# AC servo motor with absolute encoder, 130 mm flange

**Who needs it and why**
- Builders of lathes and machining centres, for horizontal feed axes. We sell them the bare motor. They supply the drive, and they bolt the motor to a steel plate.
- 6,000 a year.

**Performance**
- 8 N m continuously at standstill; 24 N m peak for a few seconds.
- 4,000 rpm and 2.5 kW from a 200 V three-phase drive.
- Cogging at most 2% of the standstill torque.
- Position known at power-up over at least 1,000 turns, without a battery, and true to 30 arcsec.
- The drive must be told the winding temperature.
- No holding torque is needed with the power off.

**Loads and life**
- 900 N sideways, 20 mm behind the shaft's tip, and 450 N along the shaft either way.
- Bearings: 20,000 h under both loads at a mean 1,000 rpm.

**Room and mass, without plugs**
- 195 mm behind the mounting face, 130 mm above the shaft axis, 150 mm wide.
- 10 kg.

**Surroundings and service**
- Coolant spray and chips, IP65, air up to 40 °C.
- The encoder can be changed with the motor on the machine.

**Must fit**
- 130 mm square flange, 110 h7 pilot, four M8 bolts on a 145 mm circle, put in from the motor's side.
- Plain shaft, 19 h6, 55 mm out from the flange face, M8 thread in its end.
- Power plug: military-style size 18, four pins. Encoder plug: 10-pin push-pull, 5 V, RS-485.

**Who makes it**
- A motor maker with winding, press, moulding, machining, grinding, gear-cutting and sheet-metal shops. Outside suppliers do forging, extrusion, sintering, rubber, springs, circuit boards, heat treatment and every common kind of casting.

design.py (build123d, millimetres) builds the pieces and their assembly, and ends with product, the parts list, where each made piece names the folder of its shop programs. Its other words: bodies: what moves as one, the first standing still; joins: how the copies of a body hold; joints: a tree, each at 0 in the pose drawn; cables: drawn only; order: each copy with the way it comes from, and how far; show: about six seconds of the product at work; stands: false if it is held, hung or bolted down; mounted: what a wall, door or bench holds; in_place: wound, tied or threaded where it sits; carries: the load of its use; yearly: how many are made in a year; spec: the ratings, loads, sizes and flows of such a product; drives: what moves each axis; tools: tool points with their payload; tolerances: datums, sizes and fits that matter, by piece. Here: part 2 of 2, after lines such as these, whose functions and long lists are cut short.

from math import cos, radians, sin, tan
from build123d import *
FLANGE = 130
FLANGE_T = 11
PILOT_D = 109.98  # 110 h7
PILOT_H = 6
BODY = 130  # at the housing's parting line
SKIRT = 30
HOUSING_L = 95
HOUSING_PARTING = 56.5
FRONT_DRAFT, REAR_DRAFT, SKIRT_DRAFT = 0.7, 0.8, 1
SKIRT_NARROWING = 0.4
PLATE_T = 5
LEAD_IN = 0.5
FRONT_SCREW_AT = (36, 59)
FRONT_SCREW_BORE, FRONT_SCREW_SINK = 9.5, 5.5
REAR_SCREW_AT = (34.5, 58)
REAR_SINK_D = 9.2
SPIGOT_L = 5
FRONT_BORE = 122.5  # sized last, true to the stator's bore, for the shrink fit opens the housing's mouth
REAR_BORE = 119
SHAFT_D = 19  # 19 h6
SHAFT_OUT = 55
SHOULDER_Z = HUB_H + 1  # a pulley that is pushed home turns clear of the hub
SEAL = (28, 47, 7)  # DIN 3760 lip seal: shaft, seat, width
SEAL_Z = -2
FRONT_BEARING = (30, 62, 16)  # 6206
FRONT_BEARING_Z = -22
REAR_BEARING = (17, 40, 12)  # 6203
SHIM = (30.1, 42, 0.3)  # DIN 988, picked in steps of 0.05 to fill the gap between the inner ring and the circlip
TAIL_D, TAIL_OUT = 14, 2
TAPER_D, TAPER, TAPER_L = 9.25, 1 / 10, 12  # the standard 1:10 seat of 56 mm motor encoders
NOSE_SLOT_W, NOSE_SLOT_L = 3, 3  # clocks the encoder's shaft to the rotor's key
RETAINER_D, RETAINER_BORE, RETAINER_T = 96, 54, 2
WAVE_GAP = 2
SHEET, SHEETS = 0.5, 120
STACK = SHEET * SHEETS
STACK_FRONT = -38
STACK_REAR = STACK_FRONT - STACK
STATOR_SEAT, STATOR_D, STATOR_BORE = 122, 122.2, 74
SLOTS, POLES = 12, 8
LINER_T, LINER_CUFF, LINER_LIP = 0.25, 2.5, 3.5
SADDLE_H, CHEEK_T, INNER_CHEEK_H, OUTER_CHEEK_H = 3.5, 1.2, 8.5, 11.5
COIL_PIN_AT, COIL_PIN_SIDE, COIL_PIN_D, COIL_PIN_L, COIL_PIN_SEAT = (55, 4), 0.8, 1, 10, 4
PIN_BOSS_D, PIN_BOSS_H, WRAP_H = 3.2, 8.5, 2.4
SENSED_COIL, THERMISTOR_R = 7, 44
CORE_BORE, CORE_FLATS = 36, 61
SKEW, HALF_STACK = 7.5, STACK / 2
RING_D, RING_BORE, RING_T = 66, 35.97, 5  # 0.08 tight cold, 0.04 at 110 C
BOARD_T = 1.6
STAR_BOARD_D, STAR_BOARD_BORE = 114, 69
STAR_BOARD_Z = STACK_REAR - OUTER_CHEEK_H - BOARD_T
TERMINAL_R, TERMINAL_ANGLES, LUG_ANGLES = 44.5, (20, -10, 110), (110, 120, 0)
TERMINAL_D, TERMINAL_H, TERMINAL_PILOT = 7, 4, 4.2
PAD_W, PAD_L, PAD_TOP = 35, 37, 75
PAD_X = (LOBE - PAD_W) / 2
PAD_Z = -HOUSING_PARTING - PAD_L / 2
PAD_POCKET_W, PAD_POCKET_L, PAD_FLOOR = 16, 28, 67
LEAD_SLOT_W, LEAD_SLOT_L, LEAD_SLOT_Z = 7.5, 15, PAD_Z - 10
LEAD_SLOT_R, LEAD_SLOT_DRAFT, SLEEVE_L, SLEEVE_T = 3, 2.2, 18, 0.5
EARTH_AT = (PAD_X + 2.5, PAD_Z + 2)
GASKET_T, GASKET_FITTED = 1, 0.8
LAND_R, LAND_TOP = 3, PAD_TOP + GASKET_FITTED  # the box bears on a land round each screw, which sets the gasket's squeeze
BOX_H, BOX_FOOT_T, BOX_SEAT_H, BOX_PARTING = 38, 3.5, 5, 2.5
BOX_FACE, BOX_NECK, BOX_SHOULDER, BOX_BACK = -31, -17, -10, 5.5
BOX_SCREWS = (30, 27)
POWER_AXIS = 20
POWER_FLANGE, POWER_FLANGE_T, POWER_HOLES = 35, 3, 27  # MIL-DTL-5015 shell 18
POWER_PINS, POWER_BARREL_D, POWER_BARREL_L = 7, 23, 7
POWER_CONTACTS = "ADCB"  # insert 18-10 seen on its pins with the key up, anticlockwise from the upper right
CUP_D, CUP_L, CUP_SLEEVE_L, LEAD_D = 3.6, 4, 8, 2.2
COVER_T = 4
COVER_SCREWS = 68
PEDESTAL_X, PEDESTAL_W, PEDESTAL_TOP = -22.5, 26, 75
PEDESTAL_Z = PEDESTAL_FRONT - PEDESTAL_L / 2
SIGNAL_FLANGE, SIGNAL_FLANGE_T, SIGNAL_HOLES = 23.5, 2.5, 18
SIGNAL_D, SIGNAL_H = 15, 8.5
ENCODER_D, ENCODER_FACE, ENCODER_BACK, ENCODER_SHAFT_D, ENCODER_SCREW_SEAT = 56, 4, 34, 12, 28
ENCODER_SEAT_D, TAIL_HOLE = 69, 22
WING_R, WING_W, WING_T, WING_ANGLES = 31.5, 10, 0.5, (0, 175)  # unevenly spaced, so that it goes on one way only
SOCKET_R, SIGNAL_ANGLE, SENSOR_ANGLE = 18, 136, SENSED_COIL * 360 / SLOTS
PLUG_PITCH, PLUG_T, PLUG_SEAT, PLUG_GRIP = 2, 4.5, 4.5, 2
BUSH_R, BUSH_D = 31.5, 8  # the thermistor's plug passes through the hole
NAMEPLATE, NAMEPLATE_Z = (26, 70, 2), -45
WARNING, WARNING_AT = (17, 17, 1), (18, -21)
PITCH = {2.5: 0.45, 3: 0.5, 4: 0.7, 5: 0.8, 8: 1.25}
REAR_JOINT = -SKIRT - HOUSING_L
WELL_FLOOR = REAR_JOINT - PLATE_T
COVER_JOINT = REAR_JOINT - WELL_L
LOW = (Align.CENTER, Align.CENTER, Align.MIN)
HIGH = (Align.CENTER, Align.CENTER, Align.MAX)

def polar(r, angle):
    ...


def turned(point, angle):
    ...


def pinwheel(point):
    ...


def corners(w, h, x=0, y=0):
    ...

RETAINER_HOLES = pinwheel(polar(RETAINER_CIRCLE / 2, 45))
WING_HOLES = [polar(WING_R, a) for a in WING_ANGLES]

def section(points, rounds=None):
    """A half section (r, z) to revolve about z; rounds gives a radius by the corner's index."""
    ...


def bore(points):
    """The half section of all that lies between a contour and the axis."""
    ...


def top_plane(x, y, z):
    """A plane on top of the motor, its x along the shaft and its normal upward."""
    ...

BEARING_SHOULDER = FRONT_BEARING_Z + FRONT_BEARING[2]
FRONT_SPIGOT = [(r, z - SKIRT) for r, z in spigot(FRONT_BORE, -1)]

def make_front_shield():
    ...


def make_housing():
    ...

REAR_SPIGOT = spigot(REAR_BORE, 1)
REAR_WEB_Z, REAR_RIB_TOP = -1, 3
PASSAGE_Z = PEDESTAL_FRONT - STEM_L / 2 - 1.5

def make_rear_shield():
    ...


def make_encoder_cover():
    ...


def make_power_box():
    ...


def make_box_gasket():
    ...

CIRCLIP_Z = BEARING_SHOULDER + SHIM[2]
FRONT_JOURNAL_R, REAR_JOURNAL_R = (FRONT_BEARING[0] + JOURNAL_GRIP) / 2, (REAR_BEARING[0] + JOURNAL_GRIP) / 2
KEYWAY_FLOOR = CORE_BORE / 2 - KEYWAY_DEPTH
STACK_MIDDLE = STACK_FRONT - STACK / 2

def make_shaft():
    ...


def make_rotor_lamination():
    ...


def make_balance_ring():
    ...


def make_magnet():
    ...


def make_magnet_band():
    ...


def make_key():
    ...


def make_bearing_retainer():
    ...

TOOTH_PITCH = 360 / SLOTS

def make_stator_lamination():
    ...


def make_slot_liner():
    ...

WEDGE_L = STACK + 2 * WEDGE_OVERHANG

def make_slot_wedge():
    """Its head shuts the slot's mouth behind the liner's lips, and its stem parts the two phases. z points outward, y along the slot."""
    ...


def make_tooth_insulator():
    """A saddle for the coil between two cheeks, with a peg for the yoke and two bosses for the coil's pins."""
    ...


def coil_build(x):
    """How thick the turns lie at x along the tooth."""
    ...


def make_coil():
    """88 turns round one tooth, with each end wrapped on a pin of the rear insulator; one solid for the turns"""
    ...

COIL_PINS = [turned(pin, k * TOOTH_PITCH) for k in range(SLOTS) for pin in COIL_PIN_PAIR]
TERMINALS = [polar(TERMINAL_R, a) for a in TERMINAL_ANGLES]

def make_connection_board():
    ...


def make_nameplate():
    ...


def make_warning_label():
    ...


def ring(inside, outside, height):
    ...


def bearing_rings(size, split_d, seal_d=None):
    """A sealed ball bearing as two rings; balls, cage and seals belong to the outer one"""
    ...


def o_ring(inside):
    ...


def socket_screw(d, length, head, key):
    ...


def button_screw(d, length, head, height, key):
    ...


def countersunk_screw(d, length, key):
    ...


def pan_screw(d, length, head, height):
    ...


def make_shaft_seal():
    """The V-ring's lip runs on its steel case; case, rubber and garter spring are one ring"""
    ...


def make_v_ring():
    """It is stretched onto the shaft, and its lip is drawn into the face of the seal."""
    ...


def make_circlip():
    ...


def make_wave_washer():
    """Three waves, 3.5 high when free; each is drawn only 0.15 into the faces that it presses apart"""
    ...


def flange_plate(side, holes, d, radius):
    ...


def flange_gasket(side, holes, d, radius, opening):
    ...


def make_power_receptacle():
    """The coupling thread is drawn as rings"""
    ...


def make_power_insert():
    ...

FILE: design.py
def make_power_pin():
    with BuildPart() as part:
        revolve(section([(0, 18), (1.2, 18), (1.2, -POWER_BARREL_L), (CUP_D / 2, -POWER_BARREL_L), (CUP_D / 2, -POWER_BARREL_L - CUP_L), (0, -POWER_BARREL_L - CUP_L)], {1: 1.1}), Axis.Z)
    return part.part


def make_cup_sleeve():
    """Shrunk down on a solder cup and on its lead."""
    cup, lead, wall = CUP_D / 2 - 0.02, LEAD_D / 2 + 0.05, 0.5
    inside = [(cup, 0), (cup, -CUP_L), (lead, -CUP_L - 1.5), (lead, -CUP_SLEEVE_L)]
    with BuildPart() as part:
        revolve(section([*inside, *[(r + wall, z) for r, z in inside[::-1]]]), Axis.Z)
    return part.part


def make_encoder_receptacle():
    with BuildPart() as part:
        extrude(flange_plate(SIGNAL_FLANGE, SIGNAL_HOLES, 2.5, 2.7), amount=SIGNAL_FLANGE_T)
        Cylinder(SIGNAL_D / 2, SIGNAL_H, align=LOW)
        Cylinder(6.5, 6, align=HIGH)
        # Two V-shaped cams, on which the plug latches
        for angle in (-60, 120):
            with BuildSketch(Plane(origin=(0, 0, 0), x_dir=(*polar(1, angle + 90), 0), z_dir=(*polar(1, angle), 0))):
                Polygon((-1.5, SIGNAL_FLANGE_T), (1.5, SIGNAL_FLANGE_T), (6, SIGNAL_H), (-6, SIGNAL_H), align=None)
            extrude(amount=SIGNAL_D)
        with Locations((0, 0, SIGNAL_FLANGE_T)):
            add(ring(SIGNAL_D + 1.4, 3 * SIGNAL_D, SIGNAL_H), mode=Mode.SUBTRACT)
        with Locations((0, 0, SIGNAL_H)):
            Cylinder(SIGNAL_D / 2 - 1.3, 6, align=HIGH, mode=Mode.SUBTRACT)
        with Locations((0, 0, SIGNAL_H - 6)):
            with PolarLocations(4, 8):
                Cylinder(0.4, 4.5, align=LOW)
            with PolarLocations(1.3, 2):
                Cylinder(0.4, 4.5, align=LOW)
    return part.part


LUG_T, LUG_REACH, LUG_H = 0.8, 7, 8
LOCK_WASHER = (3.1, 5.6, 1)  # DIN 7980 size 3: bore, outside, thickness
SIGNAL_WASHER = (2.6, 5.1, 0.6)  # DIN 127 size 2.5
EARTH_WASHER = (4.3, 9, 0.5)  # DIN 137 size 4


def make_earth_lug():
    with BuildPart() as part:
        with BuildSketch():
            Circle(4)
            Rectangle(LUG_REACH, 3.6, align=(Align.MIN, Align.CENTER))
            Circle(2.15, mode=Mode.SUBTRACT)
        extrude(amount=LUG_T)
        with Locations((LUG_REACH, 0)):
            Cylinder(1.9, LUG_H, align=LOW)
    return part.part


PHASE_LUG_REACH, PHASE_LUG_BARREL = 13, 3.6


def make_phase_lug():
    with BuildPart() as part:
        with BuildSketch():
            Circle(TERMINAL_D / 2)
            Rectangle(PHASE_LUG_REACH - 3, 2.6, align=(Align.MIN, Align.CENTER))
            Circle(1.6, mode=Mode.SUBTRACT)
        extrude(amount=LUG_T)
        with Locations(Location((PHASE_LUG_REACH, 0, PHASE_LUG_BARREL / 2 + 0.1), (0, 90, 0))):
            Cylinder(PHASE_LUG_BARREL / 2, 8, align=HIGH)
    return part.part


def make_phase_terminal():
    with BuildPart() as part:
        Cylinder(TERMINAL_D / 2, TERMINAL_H, align=LOW)
        Cylinder(TERMINAL_PILOT / 2, BOARD_T, align=HIGH)
        Hole(3 / 2)  # M3
    return part.part


def make_coil_pin():
    """Square wire: only its corners bite into the round hole of the boss, and into the wire that is wrapped on it."""
    with BuildPart() as part:
        with BuildSketch():
            RectangleRounded(COIL_PIN_SIDE, COIL_PIN_SIDE, 0.1)
        extrude(amount=COIL_PIN_L)
    return part.part


def socket_place(angle):
    """On the encoder's back, with x along the row of pins and z toward the cover."""
    return Rot(0, 0, angle) * Pos(SOCKET_R, 0, -ENCODER_BACK) * Rot(0, 180, 0) * Rot(0, 0, 90)


def plug_nose(ways, grip=0):
    """The part of a plug that enters its socket, with the key on one side."""
    with BuildPart() as nose:
        Box(PLUG_PITCH * ways + 0.9, PLUG_T - 1 + grip, PLUG_SEAT, align=HIGH)
        with Locations((0, PLUG_T / 2 - 0.5, 0)):
            Box(1.4, 1, PLUG_SEAT, align=HIGH)
    return nose.part


def board_plug(ways):
    with BuildPart() as part:
        add(plug_nose(ways, 0.05))
        Box(PLUG_PITCH * ways + 1.8, PLUG_T, PLUG_GRIP, align=LOW)
    return part.part


def make_encoder_case():
    """Case, spring coupling and two keyed sockets; z = 0 is the well's floor. Disc, gears, bearings and board are inside it"""
    r, inner, foot = ENCODER_D / 2, ENCODER_SHAFT_D / 2 + 0.1, WING_R - 3.5
    with BuildPart() as part:
        revolve(section([(inner, -ENCODER_FACE), (r - 1, -ENCODER_FACE), (r, -ENCODER_FACE - 1), (r, -ENCODER_BACK), (inner, -ENCODER_BACK)], {3: 1.5}), Axis.Z)
        # The coupling's wings hold the case against turning, and give with the shaft's run-out and growth
        for angle in WING_ANGLES:
            with BuildSketch(Plane.XZ.rotated((0, 0, angle))):
                Polygon((ENCODER_SEAT_D / 2, 0), (foot - WING_T / 2, 0), (foot - 5, -ENCODER_FACE), (foot - 5 + 1.5 * WING_T, -ENCODER_FACE), (foot, -WING_T), (ENCODER_SEAT_D / 2, -WING_T), align=None)
            extrude(amount=WING_W / 2, both=True)
        with Locations(*WING_HOLES):
            Hole(1.6, 2 * WING_T)
        for ways, angle in ((4, SIGNAL_ANGLE), (2, SENSOR_ANGLE)):
            add(socket_place(angle) * plug_nose(ways), mode=Mode.SUBTRACT)
    return part.part


def make_encoder_shaft():
    """A hollow shaft whose taper the centre screw draws into the motor's shaft; an M6 thread in its bore pushes it out again"""
    r, tip, root, back = ENCODER_SHAFT_D / 2, TAPER_L - TAIL_OUT - 1, 0.5 - ENCODER_FACE, 1 - ENCODER_BACK
    cone = [((TAPER_D - TAPER * (z + TAIL_OUT)) / 2, z) for z in (tip, root)]
    with BuildPart() as part:
        revolve(bore([(cone[0][0] - 0.3, tip + 0.3), *cone, (r, root), (r, back)]), Axis.Z)
        with Locations((0, (TAPER_D + ENCODER_SHAFT_D) / 4 - 0.3, root)):
            Box(NOSE_SLOT_W - 0.05, 1.5, ENCODER_FACE - TAIL_OUT + 0.8, align=LOW)
        with Locations(Location((0, 0, back), (180, 0, 0))):
            CounterBoreHole(5.3 / 2, 4.5, -back - ENCODER_SCREW_SEAT)
    return part.part


def make_bush():
    """Slit, so that it goes round the leads once their plug is through the hole."""
    r, wall = BUSH_D / 2, PLATE_T + REAR_WEB_Z
    with BuildPart() as part:
        revolve(section([(1.3, 1), (r + 0.8, 1), (r + 0.8, 0), (r, 0), (r, -wall), (r + 0.5, -wall), (r - 0.3, -wall - 1.2), (1.3, -wall - 1.2)]), Axis.Z)
        Box(BUSH_D, 0.2, 3 * wall, align=(Align.MIN, Align.CENTER, Align.CENTER), mode=Mode.SUBTRACT)
    return part.part


def make_lead_sleeve():
    """Pressed flat, it lines the slot and keeps the phase leads off its edges."""
    with BuildPart() as part:
        for inset, mode in ((0.02, Mode.ADD), (SLEEVE_T, Mode.SUBTRACT)):
            with BuildSketch():
                RectangleRounded(LEAD_SLOT_W - 2 * inset, LEAD_SLOT_L - 2 * inset, LEAD_SLOT_R - inset)
            extrude(amount=-SLEEVE_L, taper=LEAD_SLOT_DRAFT, mode=mode)
    return part.part


def make_thermistor():
    with BuildPart() as part:
        Box(4, 6, 2.4, align=LOW)  # over its two shrunk sleeves
        fillet(faces().sort_by(Axis.Z)[-1].edges(), 1)
    return part.part


# ---------------------------------------------------------------- places

AXIS_HEIGHT = FLANGE / 2
MOTOR = Location(Plane(origin=(0, 0, AXIS_HEIGHT), x_dir=(0, 1, 0), z_dir=(1, 0, 0)))
FLIP = Rot(0, 180, 0)
ENCODER = MOTOR * Pos(0, 0, WELL_FLOOR)
BOX = Pos(PAD_Z - SKIRT, PAD_X, AXIS_HEIGHT + LAND_TOP)
POWER = BOX * Pos(0, BOX_FACE - GASKET_FITTED, POWER_AXIS) * Rot(90, 0, 0)
SIGNAL = Pos(REAR_JOINT + PEDESTAL_Z, PEDESTAL_X, AXIS_HEIGHT + PEDESTAL_TOP + GASKET_FITTED)
LUG = Pos(EARTH_AT[1] - SKIRT, EARTH_AT[0], AXIS_HEIGHT + PAD_FLOOR) * Rot(0, 0, -90)
UNDER_FLANGE = Pos(0, 0, -(GASKET_T + GASKET_FITTED) / 2)
SIGNAL_SOCKET, SENSOR_SOCKET = ENCODER * socket_place(SIGNAL_ANGLE), ENCODER * socket_place(SENSOR_ANGLE)
BUSH = ENCODER * Pos(*polar(BUSH_R, SENSOR_ANGLE)) * FLIP
PHASE_LUGS = [MOTOR * Pos(*p, STAR_BOARD_Z - TERMINAL_H) * Rot(0, 0, angle) * Rot(180, 0, 0) for p, angle in zip(TERMINALS, LUG_ANGLES)]
ROTOR_HALVES = [MOTOR * Rot(0, 0, SKEW / 2) * Pos(0, 0, STACK_MIDDLE), MOTOR * Rot(0, 0, -SKEW / 2) * Pos(0, 0, STACK_REAR)]
SENSED_END = MOTOR * Rot(0, 0, SENSOR_ANGLE) * Pos(0, 0, STACK_REAR)
THERMISTOR = SENSED_END * Pos(THERMISTOR_R, 0, -SADDLE_H - coil_build(THERMISTOR_R)) * Rot(0, 180 + TOOTH_PITCH / 2, 0)


def at(z, x=0, y=0):
    return MOTOR * Pos(x, y, z)


if __name__ == "__main__":
    stator_sheet, rotor_sheet = make_stator_lamination(), make_rotor_lamination()
    liner, insulator, coil, magnet = make_slot_liner(), make_tooth_insulator(), make_coil(), make_magnet()
    wedge, coil_pin, terminal, phase_lug = make_slot_wedge(), make_coil_pin(), make_phase_terminal(), make_phase_lug()
    balance_ring, band, power_pin, cup_sleeve = make_balance_ring(), make_magnet_band(), make_power_pin(), make_cup_sleeve()
    front_inner, front_outer = bearing_rings(FRONT_BEARING, 40.3, RETAINER_BORE)
    rear_inner, rear_outer = bearing_rings(REAR_BEARING, 24.4)
    front_screw, box_screw, encoder_screw = socket_screw(5, 35, 8.5, 4), socket_screw(3, 12, 5.5, 2.5), socket_screw(3, 8, 5.5, 2.5)
    rear_screw, retainer_screw, terminal_screw = countersunk_screw(4, 12, 2.5), button_screw(4, 10, 7.6, 2.2, 2.5), button_screw(3, 6, 5.7, 1.65, 2)
    lock_washer, signal_washer = ring(*LOCK_WASHER), ring(*SIGNAL_WASHER)
    power_screw, signal_screw, cover_screw = pan_screw(3, 10, 5.6, 2.4), pan_screw(2.5, 8, 5, 2.1), pan_screw(4, 12, 8, 3.1)
    teeth_at = [MOTOR * Rot(0, 0, k * TOOTH_PITCH) for k in range(SLOTS)]
    side_face = BODY / 2 - (NAMEPLATE_Z + SKIRT + HOUSING_PARTING) * tan(radians(FRONT_DRAFT))
    top_face = BODY / 2 - SKIRT_NARROWING + (WARNING_AT[1] + FLANGE_T) * tan(radians(SKIRT_DRAFT))

    assembly = Compound(children=[
        at(-SKIRT) * make_housing(),  # Housing-1
        at(0) * make_front_shield(),  # Front shield-1
        at(REAR_JOINT) * make_rear_shield(),  # Rear shield-1
        at(COVER_JOINT) * make_encoder_cover(),  # Encoder cover-1
        *[at(-FRONT_SCREW_SINK, *p) * front_screw for p in pinwheel(FRONT_SCREW_AT)],  # Front screw
        *[at(WELL_FLOOR + REAR_SINK_D / 2 - 1.12 * 4, *p) * FLIP * rear_screw for p in pinwheel(REAR_SCREW_AT)],  # Rear screw
        *[at(COVER_JOINT - COVER_T, *p) * FLIP * cover_screw for p in corners(COVER_SCREWS, COVER_SCREWS)],  # Cover screw
        at(-SKIRT - SPIGOT_L / 2) * o_ring(120),  # Front O-ring-1
        at(REAR_JOINT + SPIGOT_L / 2) * o_ring(116.5),  # Rear O-ring-1
        at(COVER_JOINT + SPIGOT_L / 2) * o_ring(73.5),  # Cover O-ring-1
        *[at(STACK_REAR + k * SHEET) * stator_sheet for k in range(SHEETS)],  # Stator lamination
        *[t * Rot(0, 0, TOOTH_PITCH / 2) * Pos(0, 0, STACK_REAR - LINER_CUFF) * liner for t in teeth_at],  # Slot liner
        *[t * Pos(0, 0, STACK_FRONT) * insulator for t in teeth_at],  # Tooth insulator
        *[t * Pos(0, 0, STACK_REAR) * Rot(180, 0, 0) * insulator for t in teeth_at],  # Tooth insulator
        *[t * Pos(0, 0, STACK_MIDDLE) * coil for t in teeth_at],  # Coil
        *[t * Rot(0, 0, TOOTH_PITCH / 2) * Location(Plane(origin=(0, 0, STACK_MIDDLE), x_dir=(0, 1, 0), z_dir=(1, 0, 0))) * wedge for t in teeth_at],  # Slot wedge
        *[at(STACK_REAR - PIN_BOSS_H + COIL_PIN_SEAT, *p) * FLIP * coil_pin for p in COIL_PINS],  # Coil pin
        at(STAR_BOARD_Z) * make_connection_board(),  # Connection board-1
        *[lug * Pos(0, 0, -TERMINAL_H) * terminal for lug in PHASE_LUGS],  # Phase terminal
        *[lug * phase_lug for lug in PHASE_LUGS],  # Phase lug
        *[lug * Pos(0, 0, LUG_T) * lock_washer for lug in PHASE_LUGS],  # Terminal washer
        *[lug * Pos(0, 0, LUG_T + LOCK_WASHER[2]) * terminal_screw for lug in PHASE_LUGS],  # Terminal screw
        THERMISTOR * make_thermistor(),  # Thermistor-1
        BUSH * make_bush(),  # Lead bush-1
        at(0) * make_shaft(),  # Shaft-1
        MOTOR * Location(top_plane(0, KEYWAY_FLOOR, STACK_MIDDLE)) * make_key(),  # Key-1
        *[at(z) * balance_ring for z in (STACK_FRONT, STACK_REAR - RING_T)],  # Balance ring
        *[at(STACK_FRONT - (k + 1) * SHEET) * rotor_sheet for k in range(SHEETS // 2)],  # Rotor lamination
        *[at(STACK_MIDDLE - k * SHEET) * FLIP * rotor_sheet for k in range(SHEETS // 2)],  # Rotor lamination
        *[half * Rot(0, 0, k * 360 / POLES) * Pos(CORE_FLATS / 2, 0) * magnet for half in ROTOR_HALVES for k in range(POLES)],  # Magnet
        *[half * band for half in ROTOR_HALVES],  # Magnet band
        at(FRONT_BEARING_Z) * front_inner,  # Front bearing inner-1
        at(FRONT_BEARING_Z) * front_outer,  # Front bearing outer-1
        at(BEARING_SHOULDER) * ring(*SHIM),  # Shim-1
        at(CIRCLIP_Z) * make_circlip(),  # Circlip-1
        at(FRONT_BEARING_Z - RETAINER_T) * make_bearing_retainer(),  # Bearing retainer-1
        *[at(FRONT_BEARING_Z - RETAINER_T, *p) * FLIP * retainer_screw for p in RETAINER_HOLES],  # Retainer screw
        at(REAR_JOINT) * rear_inner,  # Rear bearing inner-1
        at(REAR_JOINT) * rear_outer,  # Rear bearing outer-1
        at(REAR_JOINT + REAR_BEARING[2] / 2) * o_ring(39.5),  # Bearing O-ring-1
        at(REAR_JOINT - WAVE_GAP / 2) * make_wave_washer(),  # Wave washer-1
        at(SEAL_Z) * make_shaft_seal(),  # Shaft seal-1
        at(SEAL_Z + SEAL[2]) * make_v_ring(),  # V-ring-1
        BOX * make_power_box(),  # Power box-1
        BOX * UNDER_FLANGE * make_box_gasket(),  # Box gasket-1
        *[BOX * Pos(*p, BOX_SEAT_H) * box_screw for p in corners(*BOX_SCREWS)],  # Box screw
        POWER * make_power_receptacle(),  # Power receptacle-1
        POWER * Pos(0, 0, -POWER_BARREL_L) * make_power_insert(),  # Power insert-1
        *[POWER * Pos(*p) * power_pin for p in corners(POWER_PINS, POWER_PINS)],  # Power pin
        *[POWER * Pos(*p, -POWER_BARREL_L) * cup_sleeve for p in corners(POWER_PINS, POWER_PINS)],  # Cup sleeve
        POWER * UNDER_FLANGE * flange_gasket(POWER_FLANGE, POWER_HOLES, 3, 3.5, POWER_BARREL_D + 1),  # Power gasket-1
        *[POWER * Pos(*p, POWER_FLANGE_T) * lock_washer for p in corners(POWER_HOLES, POWER_HOLES)],  # Power washer
        *[POWER * Pos(*p, POWER_FLANGE_T + LOCK_WASHER[2]) * power_screw for p in corners(POWER_HOLES, POWER_HOLES)],  # Power screw
        LUG * make_earth_lug(),  # Earth lug-1
        LUG * Pos(0, 0, LUG_T) * ring(*EARTH_WASHER),  # Earth washer-1
        LUG * Pos(0, 0, LUG_T + EARTH_WASHER[2]) * pan_screw(4, 8, 8, 3.1),  # Earth screw-1
        Pos(LEAD_SLOT_Z - SKIRT, PAD_X, AXIS_HEIGHT + PAD_FLOOR + 1) * make_lead_sleeve(),  # Lead sleeve-1
        SIGNAL * make_encoder_receptacle(),  # Encoder receptacle-1
        SIGNAL * UNDER_FLANGE * flange_gasket(SIGNAL_FLANGE, SIGNAL_HOLES, 2.5, 2.7, 14),  # Signal gasket-1
        *[SIGNAL * Pos(*p, SIGNAL_FLANGE_T) * signal_washer for p in corners(SIGNAL_HOLES, SIGNAL_HOLES)],  # Signal washer
        *[SIGNAL * Pos(*p, SIGNAL_FLANGE_T + SIGNAL_WASHER[2]) * signal_screw for p in corners(SIGNAL_HOLES, SIGNAL_HOLES)],  # Signal screw
        ENCODER * make_encoder_case(),  # Encoder case-1
        ENCODER * make_encoder_shaft(),  # Encoder shaft-1
        ENCODER * Pos(0, 0, -ENCODER_SCREW_SEAT) * FLIP * socket_screw(5, 45, 8.5, 4),  # Hub screw-1
        *[ENCODER * Pos(*p, -WING_T) * FLIP * encoder_screw for p in WING_HOLES],  # Encoder screw
        SIGNAL_SOCKET * board_plug(4),  # Signal plug-1
        SENSOR_SOCKET * board_plug(2),  # Sensor plug-1
        Location((NAMEPLATE_Z, -side_face, AXIS_HEIGHT), (90, FRONT_DRAFT, 0)) * make_nameplate(),  # Nameplate-1
        Location((WARNING_AT[1], WARNING_AT[0], AXIS_HEIGHT + top_face), (0, -SKIRT_DRAFT, 0)) * make_warning_label(),  # Warning label-1
    ])


def made(folder, material, finish):
    return {"folder": folder, "material": material, "finish": finish}


def bought(name, finish, material, grams, **words):
    return {"bought": name, "finish": finish, "material": material, "grams": grams, **words}


def copies(piece, count, first=1):
    return [f"{piece}-{k}" for k in range(first, first + count)]


def point(place, *xyz):
    return [round(v, 2) for v in (place * Pos(*xyz)).position]


def put(what, way, travel):
    return {"put": what if isinstance(what, list) else [what], "from": way, "travel": travel}


FRONT, REAR, UP, DOWN, LEFT, RIGHT = [1, 0, 0], [-1, 0, 0], [0, 0, 1], [0, 0, -1], [0, -1, 0], [0, 1, 0]
BLACK = "#232124 paint"
STATOR_SHEETS, ROTOR_SHEETS = copies("Stator lamination", SHEETS), copies("Rotor lamination", SHEETS)
POWER_UNIT = "MS3102E18-10P sealed receptacle, 4 pins, 23 A, 500 V"
# C3 clearance: the k5 journals and the warm rotor would use up the normal one
FRONT_UNIT = "ball bearing 6206-2RS C3, 30 x 62 x 16, polyurea grease"
REAR_UNIT = "ball bearing 6203-2RS C3, 17 x 40 x 12, polyurea grease"
ENCODER_UNIT = "absolute encoder, 56 mm, 1:10 taper, own bearings and spring coupling, 23 bit and 4096 geared turns, 20 arcsec, thermistor input, RS-485, 5 V 0.15 A, 120 C"
SPIGOT_LANDS = (2 * LEAD_IN, SPIGOT_L - 2 * LEAD_IN)  # one on each side of the O-ring
POWER_PIN_AT = dict(zip(POWER_CONTACTS, corners(POWER_PINS, POWER_PINS)))
SIGNAL_PINS = {1: "red", 2: "black", 3: "blue", 4: "white"}  # +5 V, 0 V, data A and data B: the same numbers on plug, encoder and receptacle


def heading(place, *xyz):
    return [round(b - a, 2) for a, b in zip(point(place, 0, 0, 0), point(place, *xyz))]


def phase_lead(pin, across, lug, colour):
    """From a solder cup of the receptacle, down through box, pad and sleeve, into its lug behind the connection board."""
    x, _, z = cup = point(POWER, *pin, -POWER_BARREL_L - CUP_L)
    slot = LEAD_SLOT_Z - SKIRT
    foot = [slot + 3.5, across - 2.5, AXIS_HEIGHT + PAD_TOP + 0.5]
    lean = round((foot[0] - x) / (z - foot[2]), 2)
    return {"d": LEAD_D, "finish": f"{colour} rubber", "through": [
        ["frame", cup, RIGHT],
        ["frame", point(POWER, *pin, -POWER_BARREL_L - CUP_SLEEVE_L), RIGHT],
        ["frame", [(x + foot[0]) / 2, across - 4, z - 9], [lean, 0.3, -1]],
        ["frame", foot, [-0.45, 0.2, -1]],
        ["frame", [slot, across, AXIS_HEIGHT + PAD_FLOOR - 2], DOWN],
        ["frame", [slot, across, AXIS_HEIGHT + PAD_FLOOR + 1 - SLEEVE_L], DOWN],
        ["frame", point(lug, PHASE_LUG_REACH, 0, PHASE_LUG_BARREL / 2), heading(lug, -1, 0, 0)]]}


def earth_lead(pin):
    """From its solder cup, over the two lower leads and down through the box, into the lug."""
    return {"d": LEAD_D, "finish": "green rubber", "through": [
        ["frame", point(POWER, *pin, -POWER_BARREL_L - CUP_L), RIGHT],
        ["frame", point(POWER, *pin, -POWER_BARREL_L - CUP_SLEEVE_L), RIGHT],
        ["frame", point(LUG, LUG_REACH, 1, LUG_H + 12), [0.1, 0, -1]],
        ["frame", point(LUG, LUG_REACH, 0, LUG_H), DOWN]]}


def into_plug(angle, along):
    """Back along the encoder's side, over its edge, and down into the plug; along is the pin's place in its row."""
    side, bend, top = ENCODER * Rot(0, 0, angle) * Pos(0, along), 4, -ENCODER_BACK - PLUG_GRIP
    return [["frame", point(side, BUSH_R, 0, -ENCODER_FACE - 6), REAR], ["frame", point(side, BUSH_R, 0, top), REAR],
            ["frame", point(side, BUSH_R - bend, 0, top - bend), heading(side, -1, 0, 0)], ["frame", point(side, SOCKET_R + bend, 0, top - bend), heading(side, -1, 0, 0)],
            ["frame", point(side, SOCKET_R, 0, top), FRONT]]


def signal_lead(pin):
    """From the encoder receptacle, down the pedestal, into the plug's pin of the same number."""
    along, passage = PLUG_PITCH * (pin - 2.5), REAR_JOINT + PASSAGE_Z
    across, height = turned((BUSH_R, along), SIGNAL_ANGLE)
    return {"d": 1, "finish": f"{SIGNAL_PINS[pin]} plastic", "through": [
        ["frame", point(SIGNAL, 3, across - PEDESTAL_X, -6), DOWN],
        ["frame", [passage, across, AXIS_HEIGHT + 50], DOWN],
        ["frame", [passage, across, AXIS_HEIGHT + height + 4.5], DOWN],
        *into_plug(SIGNAL_ANGLE, along)]}


def sensor_lead(way):
    """From the thermistor, back through the connection board's notch and the bush in the rear shield, into its plug; its slack lies in the well."""
    side = SENSED_END * Pos(0, 0.65 * way)
    return {"d": 1.2, "finish": "white plastic", "through": [
        ["frame", point(THERMISTOR, 2, 0.65 * way, 1.2), heading(THERMISTOR, 1, 0, 0.6)],
        ["frame", point(side, STAR_BOARD_BORE / 2 + 1.5, 0, -OUTER_CHEEK_H - BOARD_T - 1), REAR],
        ["frame", point(side, BUSH_R, 0, REAR_JOINT + 2 - STACK_REAR), REAR],
        ["frame", point(side, BUSH_R, 0, WELL_FLOOR - 2 - STACK_REAR), REAR],
        *into_plug(SENSOR_ANGLE, way * PLUG_PITCH / 2)]}


product = {
    "name": "AC servo motor with absolute encoder, 130 mm flange, 8 N m",
    "yearly": 6000,
    "pieces": {
        "Housing": made("housing", "aluminium A356", BLACK),  # the foundry ages it to T6, for the shrink fit puts 150 MPa in its thinnest wall; that step is left out
        "Front shield": made("front_shield", "aluminium A356", BLACK),  # the flange face and the pilot's rim are masked and stay bright; one finish is named
        "Rear shield": made("rear_shield", "aluminium A380", BLACK),
        "Encoder cover": made("encoder_cover", "aluminium A380", BLACK),
        "Power box": made("power_box", "aluminium A380", BLACK),
        "Shaft": made("shaft", "steel C45", "steel"),
        "Stator lamination": made("stator_lamination", "electrical steel M400-50A", "steel"),
        "Rotor lamination": made("rotor_lamination", "electrical steel M400-50A", "steel"),
        "Balance ring": made("balance_ring", "aluminium 6061-T6", "aluminium"),
        "Bearing retainer": made("bearing_retainer", "steel DC01", "zinc steel"),
        "Slot liner": made("slot_liner", "PET", "#efe6c8 plastic"),  # class F: the polyester film is faced with aramid paper
        "Tooth insulator": made("tooth_insulator", "PBT-GF30 V0", "#e6d9b4 plastic"),
        "Slot wedge": made("slot_wedge", "PBT-GF30 V0", "#e6d9b4 plastic"),
        "Connection board": made("connection_board", "FR4", "green plastic"),
        "Box gasket": made("box_gasket", "rubber NBR", "black rubber"),
        "Nameplate": made("nameplate", "PET", "#cfccc4 plastic"),
        "Warning label": made("warning_label", "PET", "#e8dcd8 plastic"),
        "Coil": bought("enamelled copper winding wire, class F, grade 2, 0.71 mm, 88 turns, 3.3 A", "copper", "copper", 55),
        "Coil pin": bought("tinned brass winding pin, 0.8 square x 10", "tin", "brass", 0.05),
        "Magnet": bought("NdFeB N38SH bread-loaf motor magnet 24 x 5.1 x 30", "nickel", "NdFeB", 23),
        "Magnet band": bought("aramid roving in epoxy, 0.4 mm", "#d9c46a plastic", "aramid", 3.5, flexible=True),  # limp only while it is wound on, rigid once cured
        "Key": bought("parallel key DIN 6885 A 6x6x56", "steel", "steel", 15),
        "Front bearing inner": bought(FRONT_UNIT, "steel", "steel", 70),
        "Front bearing outer": bought(FRONT_UNIT, "steel", "steel", 130),
        "Rear bearing inner": bought(REAR_UNIT, "steel", "steel", 20),
        "Rear bearing outer": bought(REAR_UNIT, "steel", "steel", 45),  # it slides in its seat, and the wave washer presses it against its balls
        "Circlip": bought("circlip DIN 471 30x1.5", "blackened steel", "spring steel", 3.3, flexible=True),
        "Shim": bought("shim ring DIN 988 30x42x0.3", "steel", "steel", 1.6),
        "Wave washer": bought("wave spring washer 33 x 39 x 0.5, 3.5 free, 95 N at 2 mm", "steel", "spring steel", 1.4, flexible=True),
        "Shaft seal": bought("radial shaft seal DIN 3760 BS 28x47x7, FKM in a blackened steel case", "black rubber", "rubber FKM", 13),
        "V-ring": bought("V-ring seal VA-28 FKM", "black rubber", "rubber FKM", 3),
        "Front O-ring": {"bought": "ORING 120x1.5"},
        "Rear O-ring": {"bought": "ORING 116.5x1.5"},
        "Cover O-ring": {"bought": "ORING 73.5x1.5"},
        "Bearing O-ring": {"bought": "ORING 39.5x1.5"},
        "Power receptacle": bought(POWER_UNIT, "#47443f paint", "aluminium", 22),
        "Power insert": bought(POWER_UNIT, "black plastic", "bakelite", 5),
        "Power pin": bought(POWER_UNIT, "chrome", "brass", 1.3),
        "Cup sleeve": bought("heat-shrink sleeve 4.8 x 8, polyolefin, 600 V, 135 C", "black rubber", "polyolefin", 0.1, flexible=True),
        "Power gasket": bought("flange gasket for MS3102 shell 18, NBR", "black rubber", "rubber NBR", 1),
        "Encoder receptacle": bought("10-pin push-pull panel receptacle, IP67, 3 A", "#2e2c2c plastic", "PBT", 6),
        "Signal gasket": bought("flange gasket for the 10-pin receptacle, NBR", "black rubber", "rubber NBR", 0.5),
        "Earth lug": bought("ring terminal M4, 2.5 mm2, bent 90 degrees", "tin", "copper", 1.2),
        "Phase lug": bought("crimped ring terminal M3, 2.5 mm2", "tin", "copper", 0.9),
        "Phase terminal": bought("solder-in screw terminal M3, 7 x 4, tinned brass, 50 A, 150 C", "tin", "brass", 1.2,
                                 threads=[{"male": False, "d": 3, "pitch": PITCH[3], "from": [0, 0, TERMINAL_H], "to": [0, 0, -BOARD_T]}]),
        "Lead sleeve": bought("varnished glass sleeving 12 x 0.5, class F", "#e6d9b4 plastic", "glass fabric", 0.6, flexible=True),
        "Thermistor": bought("NTC winding thermistor 10 k, 180 C, head and leads with reinforced insulation to IEC 61800-5-1, tested at 4 kV", "black plastic", "epoxy", 0.4),
        "Lead bush": bought("slit grommet for an 8 mm hole, silicone", "black rubber", "silicone", 0.4),

        "Encoder case": bought(ENCODER_UNIT, "aluminium", "aluminium", 160),
        "Encoder shaft": bought(ENCODER_UNIT, "steel", "stainless steel", 23),
        "Signal plug": bought("keyed crimp plug, 2 mm pitch, 4 ways, 2 A, 125 C", "black plastic", "PBT", 0.2),
        "Sensor plug": bought("keyed crimp plug, 2 mm pitch, 2 ways, 2 A, 125 C", "black plastic", "PBT", 0.1),
        # A screw either has a spring washer, which comes captive on it, or a patch of thread locker
        "Front screw": {"bought": "ISO4762 M5x35", "finish": "blackened steel"},
        "Rear screw": {"bought": "ISO10642 M4x12", "finish": "blackened steel"},
        "Cover screw": {"bought": "ISO7045 M4x12", "finish": "blackened steel"},
        "Retainer screw": {"bought": "ISO7380 M4x10"},
        "Box screw": {"bought": "ISO4762 M3x12", "finish": "blackened steel"},
        "Power screw": {"bought": "ISO7045 M3x10", "finish": "zinc steel"},
        "Signal screw": {"bought": "ISO7045 M2.5x8", "finish": "brass"},
        "Earth screw": {"bought": "ISO7045 M4x8", "finish": "zinc steel"},
        "Earth washer": {"bought": "DIN137 M4", "finish": "zinc steel"},
        "Power washer": bought("spring lock washer DIN 7980, size 3", "zinc steel", "spring steel", 0.1),
        "Signal washer": bought("spring lock washer DIN 127, size 2.5", "brass", "spring steel", 0.05),
        "Terminal screw": {"bought": "ISO7380 M3x6", "finish": "zinc steel"},
        "Terminal washer": bought("spring lock washer DIN 7980, size 3", "zinc steel", "spring steel", 0.1),
        "Hub screw": {"bought": "ISO4762 M5x45"},
        "Encoder screw": {"bought": "ISO4762 M3x8"},
    },
    "bodies": {
        "frame": ["Housing-1"],
        "rotor": ["Shaft-1", "Key-1", *copies("Balance ring", 2), *ROTOR_SHEETS, *copies("Magnet", 2 * POLES), *copies("Magnet band", 2), "Front bearing inner-1", "Rear bearing inner-1",
                  "Shim-1", "Circlip-1", "V-ring-1", "Encoder shaft-1", "Hub screw-1"],
    },
    "joins": [
        # The sheets are bonded by their varnish, and the rotor core is pressed onto the shaft over its key
        *[[a, b, "glue"] for stack in (STATOR_SHEETS, ROTOR_SHEETS) for a, b in zip(stack, stack[1:])],
        *[[sheet, "Housing-1", "press"] for sheet in STATOR_SHEETS],  # shrunk in, with the housing at 160 C, where the seat is 0.17 larger than the stack
        ["Lead sleeve-1", "Housing-1", "glue"],
        *[[sheet, "Shaft-1", "press"] for sheet in ROTOR_SHEETS],
        *[[ring, "Shaft-1", "press"] for ring in copies("Balance ring", 2)],
        *[[magnet, ROTOR_SHEETS[(2 * half + 1) * SHEETS // 4], "glue"] for half in (0, 1) for magnet in copies("Magnet", POLES, half * POLES + 1)],  # each is bonded to all its sheets
        *[[magnet, f"Magnet band-{half + 1}", "glue"] for half in (0, 1) for magnet in copies("Magnet", POLES, half * POLES + 1)],
        # The impregnating varnish bonds coils, liners, wedges, insulators and stack wherever they touch; only some pairs are listed
        *[[f"Coil-{k}", piece, "glue"] for k in range(1, SLOTS + 1) for piece in (f"Slot liner-{k}", f"Tooth insulator-{k}", f"Tooth insulator-{k + SLOTS}")],
        *[[piece, STATOR_SHEETS[-1], "glue"] for piece in copies("Tooth insulator", SLOTS)],
        *[[piece, STATOR_SHEETS[0], "glue"] for piece in copies("Tooth insulator", SLOTS, SLOTS + 1)],
        *[[f"Slot wedge-{k}", f"Slot liner-{k}", "glue"] for k in range(1, SLOTS + 1)],
        *[join for k, pin in enumerate(copies("Coil pin", 2 * SLOTS)) for join in (
            [pin, f"Tooth insulator-{SLOTS + 1 + k // 2}", "press"], [pin, f"Coil-{1 + k // 2}", "solder"], [pin, "Connection board-1", "solder"])],
        *[[terminal, "Connection board-1", "solder"] for terminal in copies("Phase terminal", 3)],
        *[[f"Cup sleeve-{k}", f"Power pin-{k}", "press"] for k in range(1, 5)],  # they grip by shrinking
        ["Thermistor-1", f"Coil-{SENSED_COIL + 1}", "glue"],
        ["Front bearing inner-1", "Shaft-1", "press"], ["Rear bearing inner-1", "Shaft-1", "press"],
        ["Shaft seal-1", "Front shield-1", "press"],
        ["V-ring-1", "Shaft-1", "press"],  # it grips by its own stretch
        ["Signal plug-1", "Encoder case-1", "press"], ["Sensor plug-1", "Encoder case-1", "press"],  # keyed friction locks that pull out by hand
        ["Nameplate-1", "Housing-1", "glue"], ["Warning label-1", "Front shield-1", "glue"],
    ],
    "joints": [
        {"name": "shaft", "type": "hinge", "on": "frame", "moves": "rotor", "at": point(MOTOR, 0, 0, FRONT_BEARING_Z + FRONT_BEARING[2] / 2), "axis": FRONT},
    ],
    # Direct drive: 0.65 N m/A hot, 175 V between lines at 4000 rpm cold, 110 W of copper loss at stall, cogging under 1%; all coils act on all magnets
    "drives": [{"joint": "shaft", "by": ["Coil-1", "Magnet-1"], "rated": 8, "peak": 24, "speed": 4000 * 6, "brake": False}],
    "tools": [{"on": "Shaft-1", "at": point(MOTOR, 0, 0, SHAFT_OUT - 20), "payload_kg": 90}],
    # Motor rail: three phases from the machine's drive, 200 V, 13 A (39 A for seconds): U, V and W on power pins A, B and C, three 2 mm2 leads in thin-wall ETFE, lugs, screw terminals,
    # one plane of the connection board each, and four coils in parallel from each plane to the star point's.
    # Earth: power pin D, a 2 mm2 lead, the lug on the housing.
    # Encoder rail: 5 V, 0.15 A from the drive: encoder receptacle, red and black leads, signal plug; the RS-485 pair runs beside them.
    # The encoder reads the thermistor through the sensor plug. There is no brake or fan; fuses, overcurrent trip and stop circuit are in the drive.
    # Both receptacles get their leads, lugs and plug on the bench. The earth lead has 40 mm to spare, so that its screw goes in beside the box; the spare is left out
    "cables": [
        phase_lead(POWER_PIN_AT["A"], PAD_X + 3, PHASE_LUGS[0], "red"),
        phase_lead(POWER_PIN_AT["B"], PAD_X, PHASE_LUGS[1], "white"),
        phase_lead(POWER_PIN_AT["C"], PAD_X - 3, PHASE_LUGS[2], "blue"),
        earth_lead(POWER_PIN_AT["D"]),
        *[signal_lead(pin) for pin in SIGNAL_PINS],
        *[sensor_lead(way) for way in (-1, 1)],
    ],
    "order": [
        {"group": "stator", "steps": [
            {"put": STATOR_SHEETS[:1]},
            *[put(sheet, FRONT, 2) for sheet in STATOR_SHEETS[1:]],
            put(copies("Slot liner", SLOTS), FRONT, STACK + 5),
            put(copies("Tooth insulator", SLOTS), FRONT, 6),
            put(copies("Tooth insulator", SLOTS, SLOTS + 1), REAR, 6),
            put(copies("Coil pin", 2 * SLOTS), REAR, 8),
            {"put": copies("Coil", SLOTS), "in_place": "wound"},
            put(copies("Slot wedge", SLOTS), FRONT, WEDGE_L + 8),
            put("Thermistor-1", REAR, 6),
            # The board drops over the pins onto the insulators' cheeks, with its notch over the thermistor
            {"group": "board", "steps": [{"put": ["Connection board-1"]}, put(copies("Phase terminal", 3), REAR, 5)]},
            put("@board", REAR, 6)]},
        {"group": "core", "steps": [{"put": ROTOR_SHEETS[:1]}, *[put(sheet, REAR, 2) for sheet in ROTOR_SHEETS[1:]]]},
        {"group": "rotor", "steps": [
            {"put": ["Shaft-1"]},
            put("Balance ring-1", REAR, 110),
            put("Key-1", UP, 10),
            put("@core", REAR, 105),
            put("Balance ring-2", REAR, 45),
            *[put(f"Magnet-{half * POLES + k + 1}", [0, *(round(v, 4) for v in polar(1, k * 360 / POLES + (0.5 - half) * SKEW))], 8) for half in (0, 1) for k in range(POLES)],
            *[{"put": [band], "in_place": "wound"} for band in copies("Magnet band", 2)],
            put(["Rear bearing inner-1", "Rear bearing outer-1"], REAR, 30),
            put("Bearing retainer-1", FRONT, 85),
            put(["Front bearing inner-1", "Front bearing outer-1"], FRONT, 80),
            put("Shim-1", FRONT, 65),
            put("Circlip-1", FRONT, 65),
            {"group": "front", "steps": [{"put": ["Front shield-1"]}, put("Front O-ring-1", REAR, 6)]},
            put("@front", FRONT, 95),
            put(copies("Retainer screw", 4), REAR, 120)]},
        {"group": "rear", "steps": [{"put": ["Rear shield-1"]}, put("Rear O-ring-1", FRONT, 15), put("Wave washer-1", FRONT, 20), put("Bearing O-ring-1", FRONT, 12)]},
        {"group": "receptacle", "steps": [{"put": ["Power receptacle-1", "Power insert-1", *copies("Power pin", 4)]}, put(copies("Cup sleeve", 4), RIGHT, 10)]},
        # The leads go in ahead of the receptacle, and are drawn out at the box's foot
        {"group": "box", "steps": [
            {"put": ["Power box-1"]},
            put("Power gasket-1", LEFT, 5),
            put("@receptacle", LEFT, 20),
            put(copies("Power washer", 4), LEFT, 25),
            put(copies("Power screw", 4), LEFT, 30)]},
        {"group": "cover", "steps": [{"put": ["Encoder cover-1"]}, put("Cover O-ring-1", FRONT, 6)]},
        # The fixture holds the stator with its notch under the top face
        {"put": ["Housing-1"]},
        put("@stator", FRONT, 90),
        # Once it is cold, the housing's front register is bored, with the coil ends capped against chips
        put("Lead sleeve-1", UP, 30),
        put("@rotor", FRONT, 115),
        put(copies("Front screw", 4), FRONT, 45),
        put("Shaft seal-1", FRONT, 60),
        put("V-ring-1", FRONT, 55),
        put("Earth lug-1", UP, 15),
        put("Earth washer-1", UP, 15),
        put("Earth screw-1", UP, 20),
        # The phase lugs drop one by one through the sleeve, and are screwed down from the open rear end
        put("Box gasket-1", UP, 5),
        put("@box", UP, 10),
        put(copies("Box screw", 4), UP, 50),
        put(copies("Phase lug", 3), REAR, 15),
        put(copies("Terminal washer", 3), REAR, 15),
        put(copies("Terminal screw", 3), REAR, 20),
        # The thermistor's plug is drawn through its hole as the shield goes on
        put("@rear", REAR, 30),
        put(copies("Rear screw", 4), REAR, 40),
        put("Lead bush-1", REAR, 35),
        put("Signal gasket-1", UP, 5),
        put("Encoder receptacle-1", UP, 10),
        put(copies("Signal washer", 4), UP, 10),
        put(copies("Signal screw", 4), UP, 20),
        put(["Encoder case-1", "Encoder shaft-1"], REAR, 40),
        put("Hub screw-1", REAR, 60),
        put(copies("Encoder screw", 2), REAR, 50),
        # Once plugged in, the rotor is pulled onto phase U by a direct current, and that angle is stored in the encoder as the commutation's zero
        put(["Signal plug-1", "Sensor plug-1"], REAR, 12),
        put("@cover", REAR, 25),
        put(copies("Cover screw", 4), REAR, 25),
        put("Nameplate-1", LEFT, 5),
        put("Warning label-1", UP, 5),
    ],
    "show": [{"move": {"shaft": 90}, "seconds": 1}, {"move": {"shaft": 1080}, "seconds": 3, "steady": True}, {"move": {"shaft": 0}, "seconds": 2}],
    "carries": [{"on": ["Shaft-1"], "newtons": 900}],
    "spec": {
        "grams": 9000,
        "volts": 200, "watts": 2500, "ip": 65,
        "mates": [["Front shield-1", "PCD 145"]],
        "loads": [{"joint": "shaft", "newton_metres": 24}, {"on": "Shaft-1", "newtons": 450, "way": REAR, "at": point(MOTOR, 0, 0, SHAFT_OUT)}],
    },
    "tolerances": {
        "Stator lamination": {"features": [{"at": [STATOR_D / 2, 0, SHEET / 2], "size": [-0.055, 0.055]}]},
        "Rotor lamination": {"features": [{"at": [CORE_BORE / 2, 0, SHEET / 2], "size": [-0.045, 0.025]}]},
        "Balance ring": {"features": [{"at": [RING_BORE / 2, 0, RING_T / 2], "size": [-0.015, 0.01]}]},
        "Housing": {"features": [
            {"at": [STATOR_SEAT / 2, 0, STACK_MIDDLE + SKIRT], "size": "H6"},
            {"at": [FRONT_BORE / 2, 0, -SPIGOT_L / 2], "size": "H6"},
            {"at": [REAR_BORE / 2, 0, SPIGOT_L / 2 - HOUSING_L], "size": "H7"}]},
        "Front shield": {"features": [
            {"at": [PILOT_D / 2, 0, PILOT_H / 2], "size": [-0.015, 0.02], "ra": 1.6},  # 110 h7
            *[{"at": [FRONT_SPIGOT[0][0], 0, -SKIRT - z], "size": [0, 0.025]} for z in SPIGOT_LANDS]]},
        "Rear shield": {"features": [{"at": [REAR_SPIGOT[0][0], 0, z], "size": "h6"} for z in SPIGOT_LANDS]},
        "Shaft": {"features": [
            {"at": [SHAFT_D / 2, 0, (SHOULDER_Z + SHAFT_OUT) / 2], "size": "h6", "ra": 0.8},
            {"at": [SEAL[0] / 2, 0, SEAL_Z + SEAL[2] / 2], "size": "h8", "ra": 0.4},
            {"at": [FRONT_JOURNAL_R, 0, FRONT_BEARING_Z + FRONT_BEARING[2] / 2], "size": [-0.004, 0.005]},  # 30 k5
            {"at": [REAR_JOURNAL_R, 0, REAR_JOINT + REAR_BEARING[2] / 2], "size": [-0.005, 0.003]}]},  # 17 k5
    },
    "stands": False,
    "mounted": ["Front shield-1"],
}
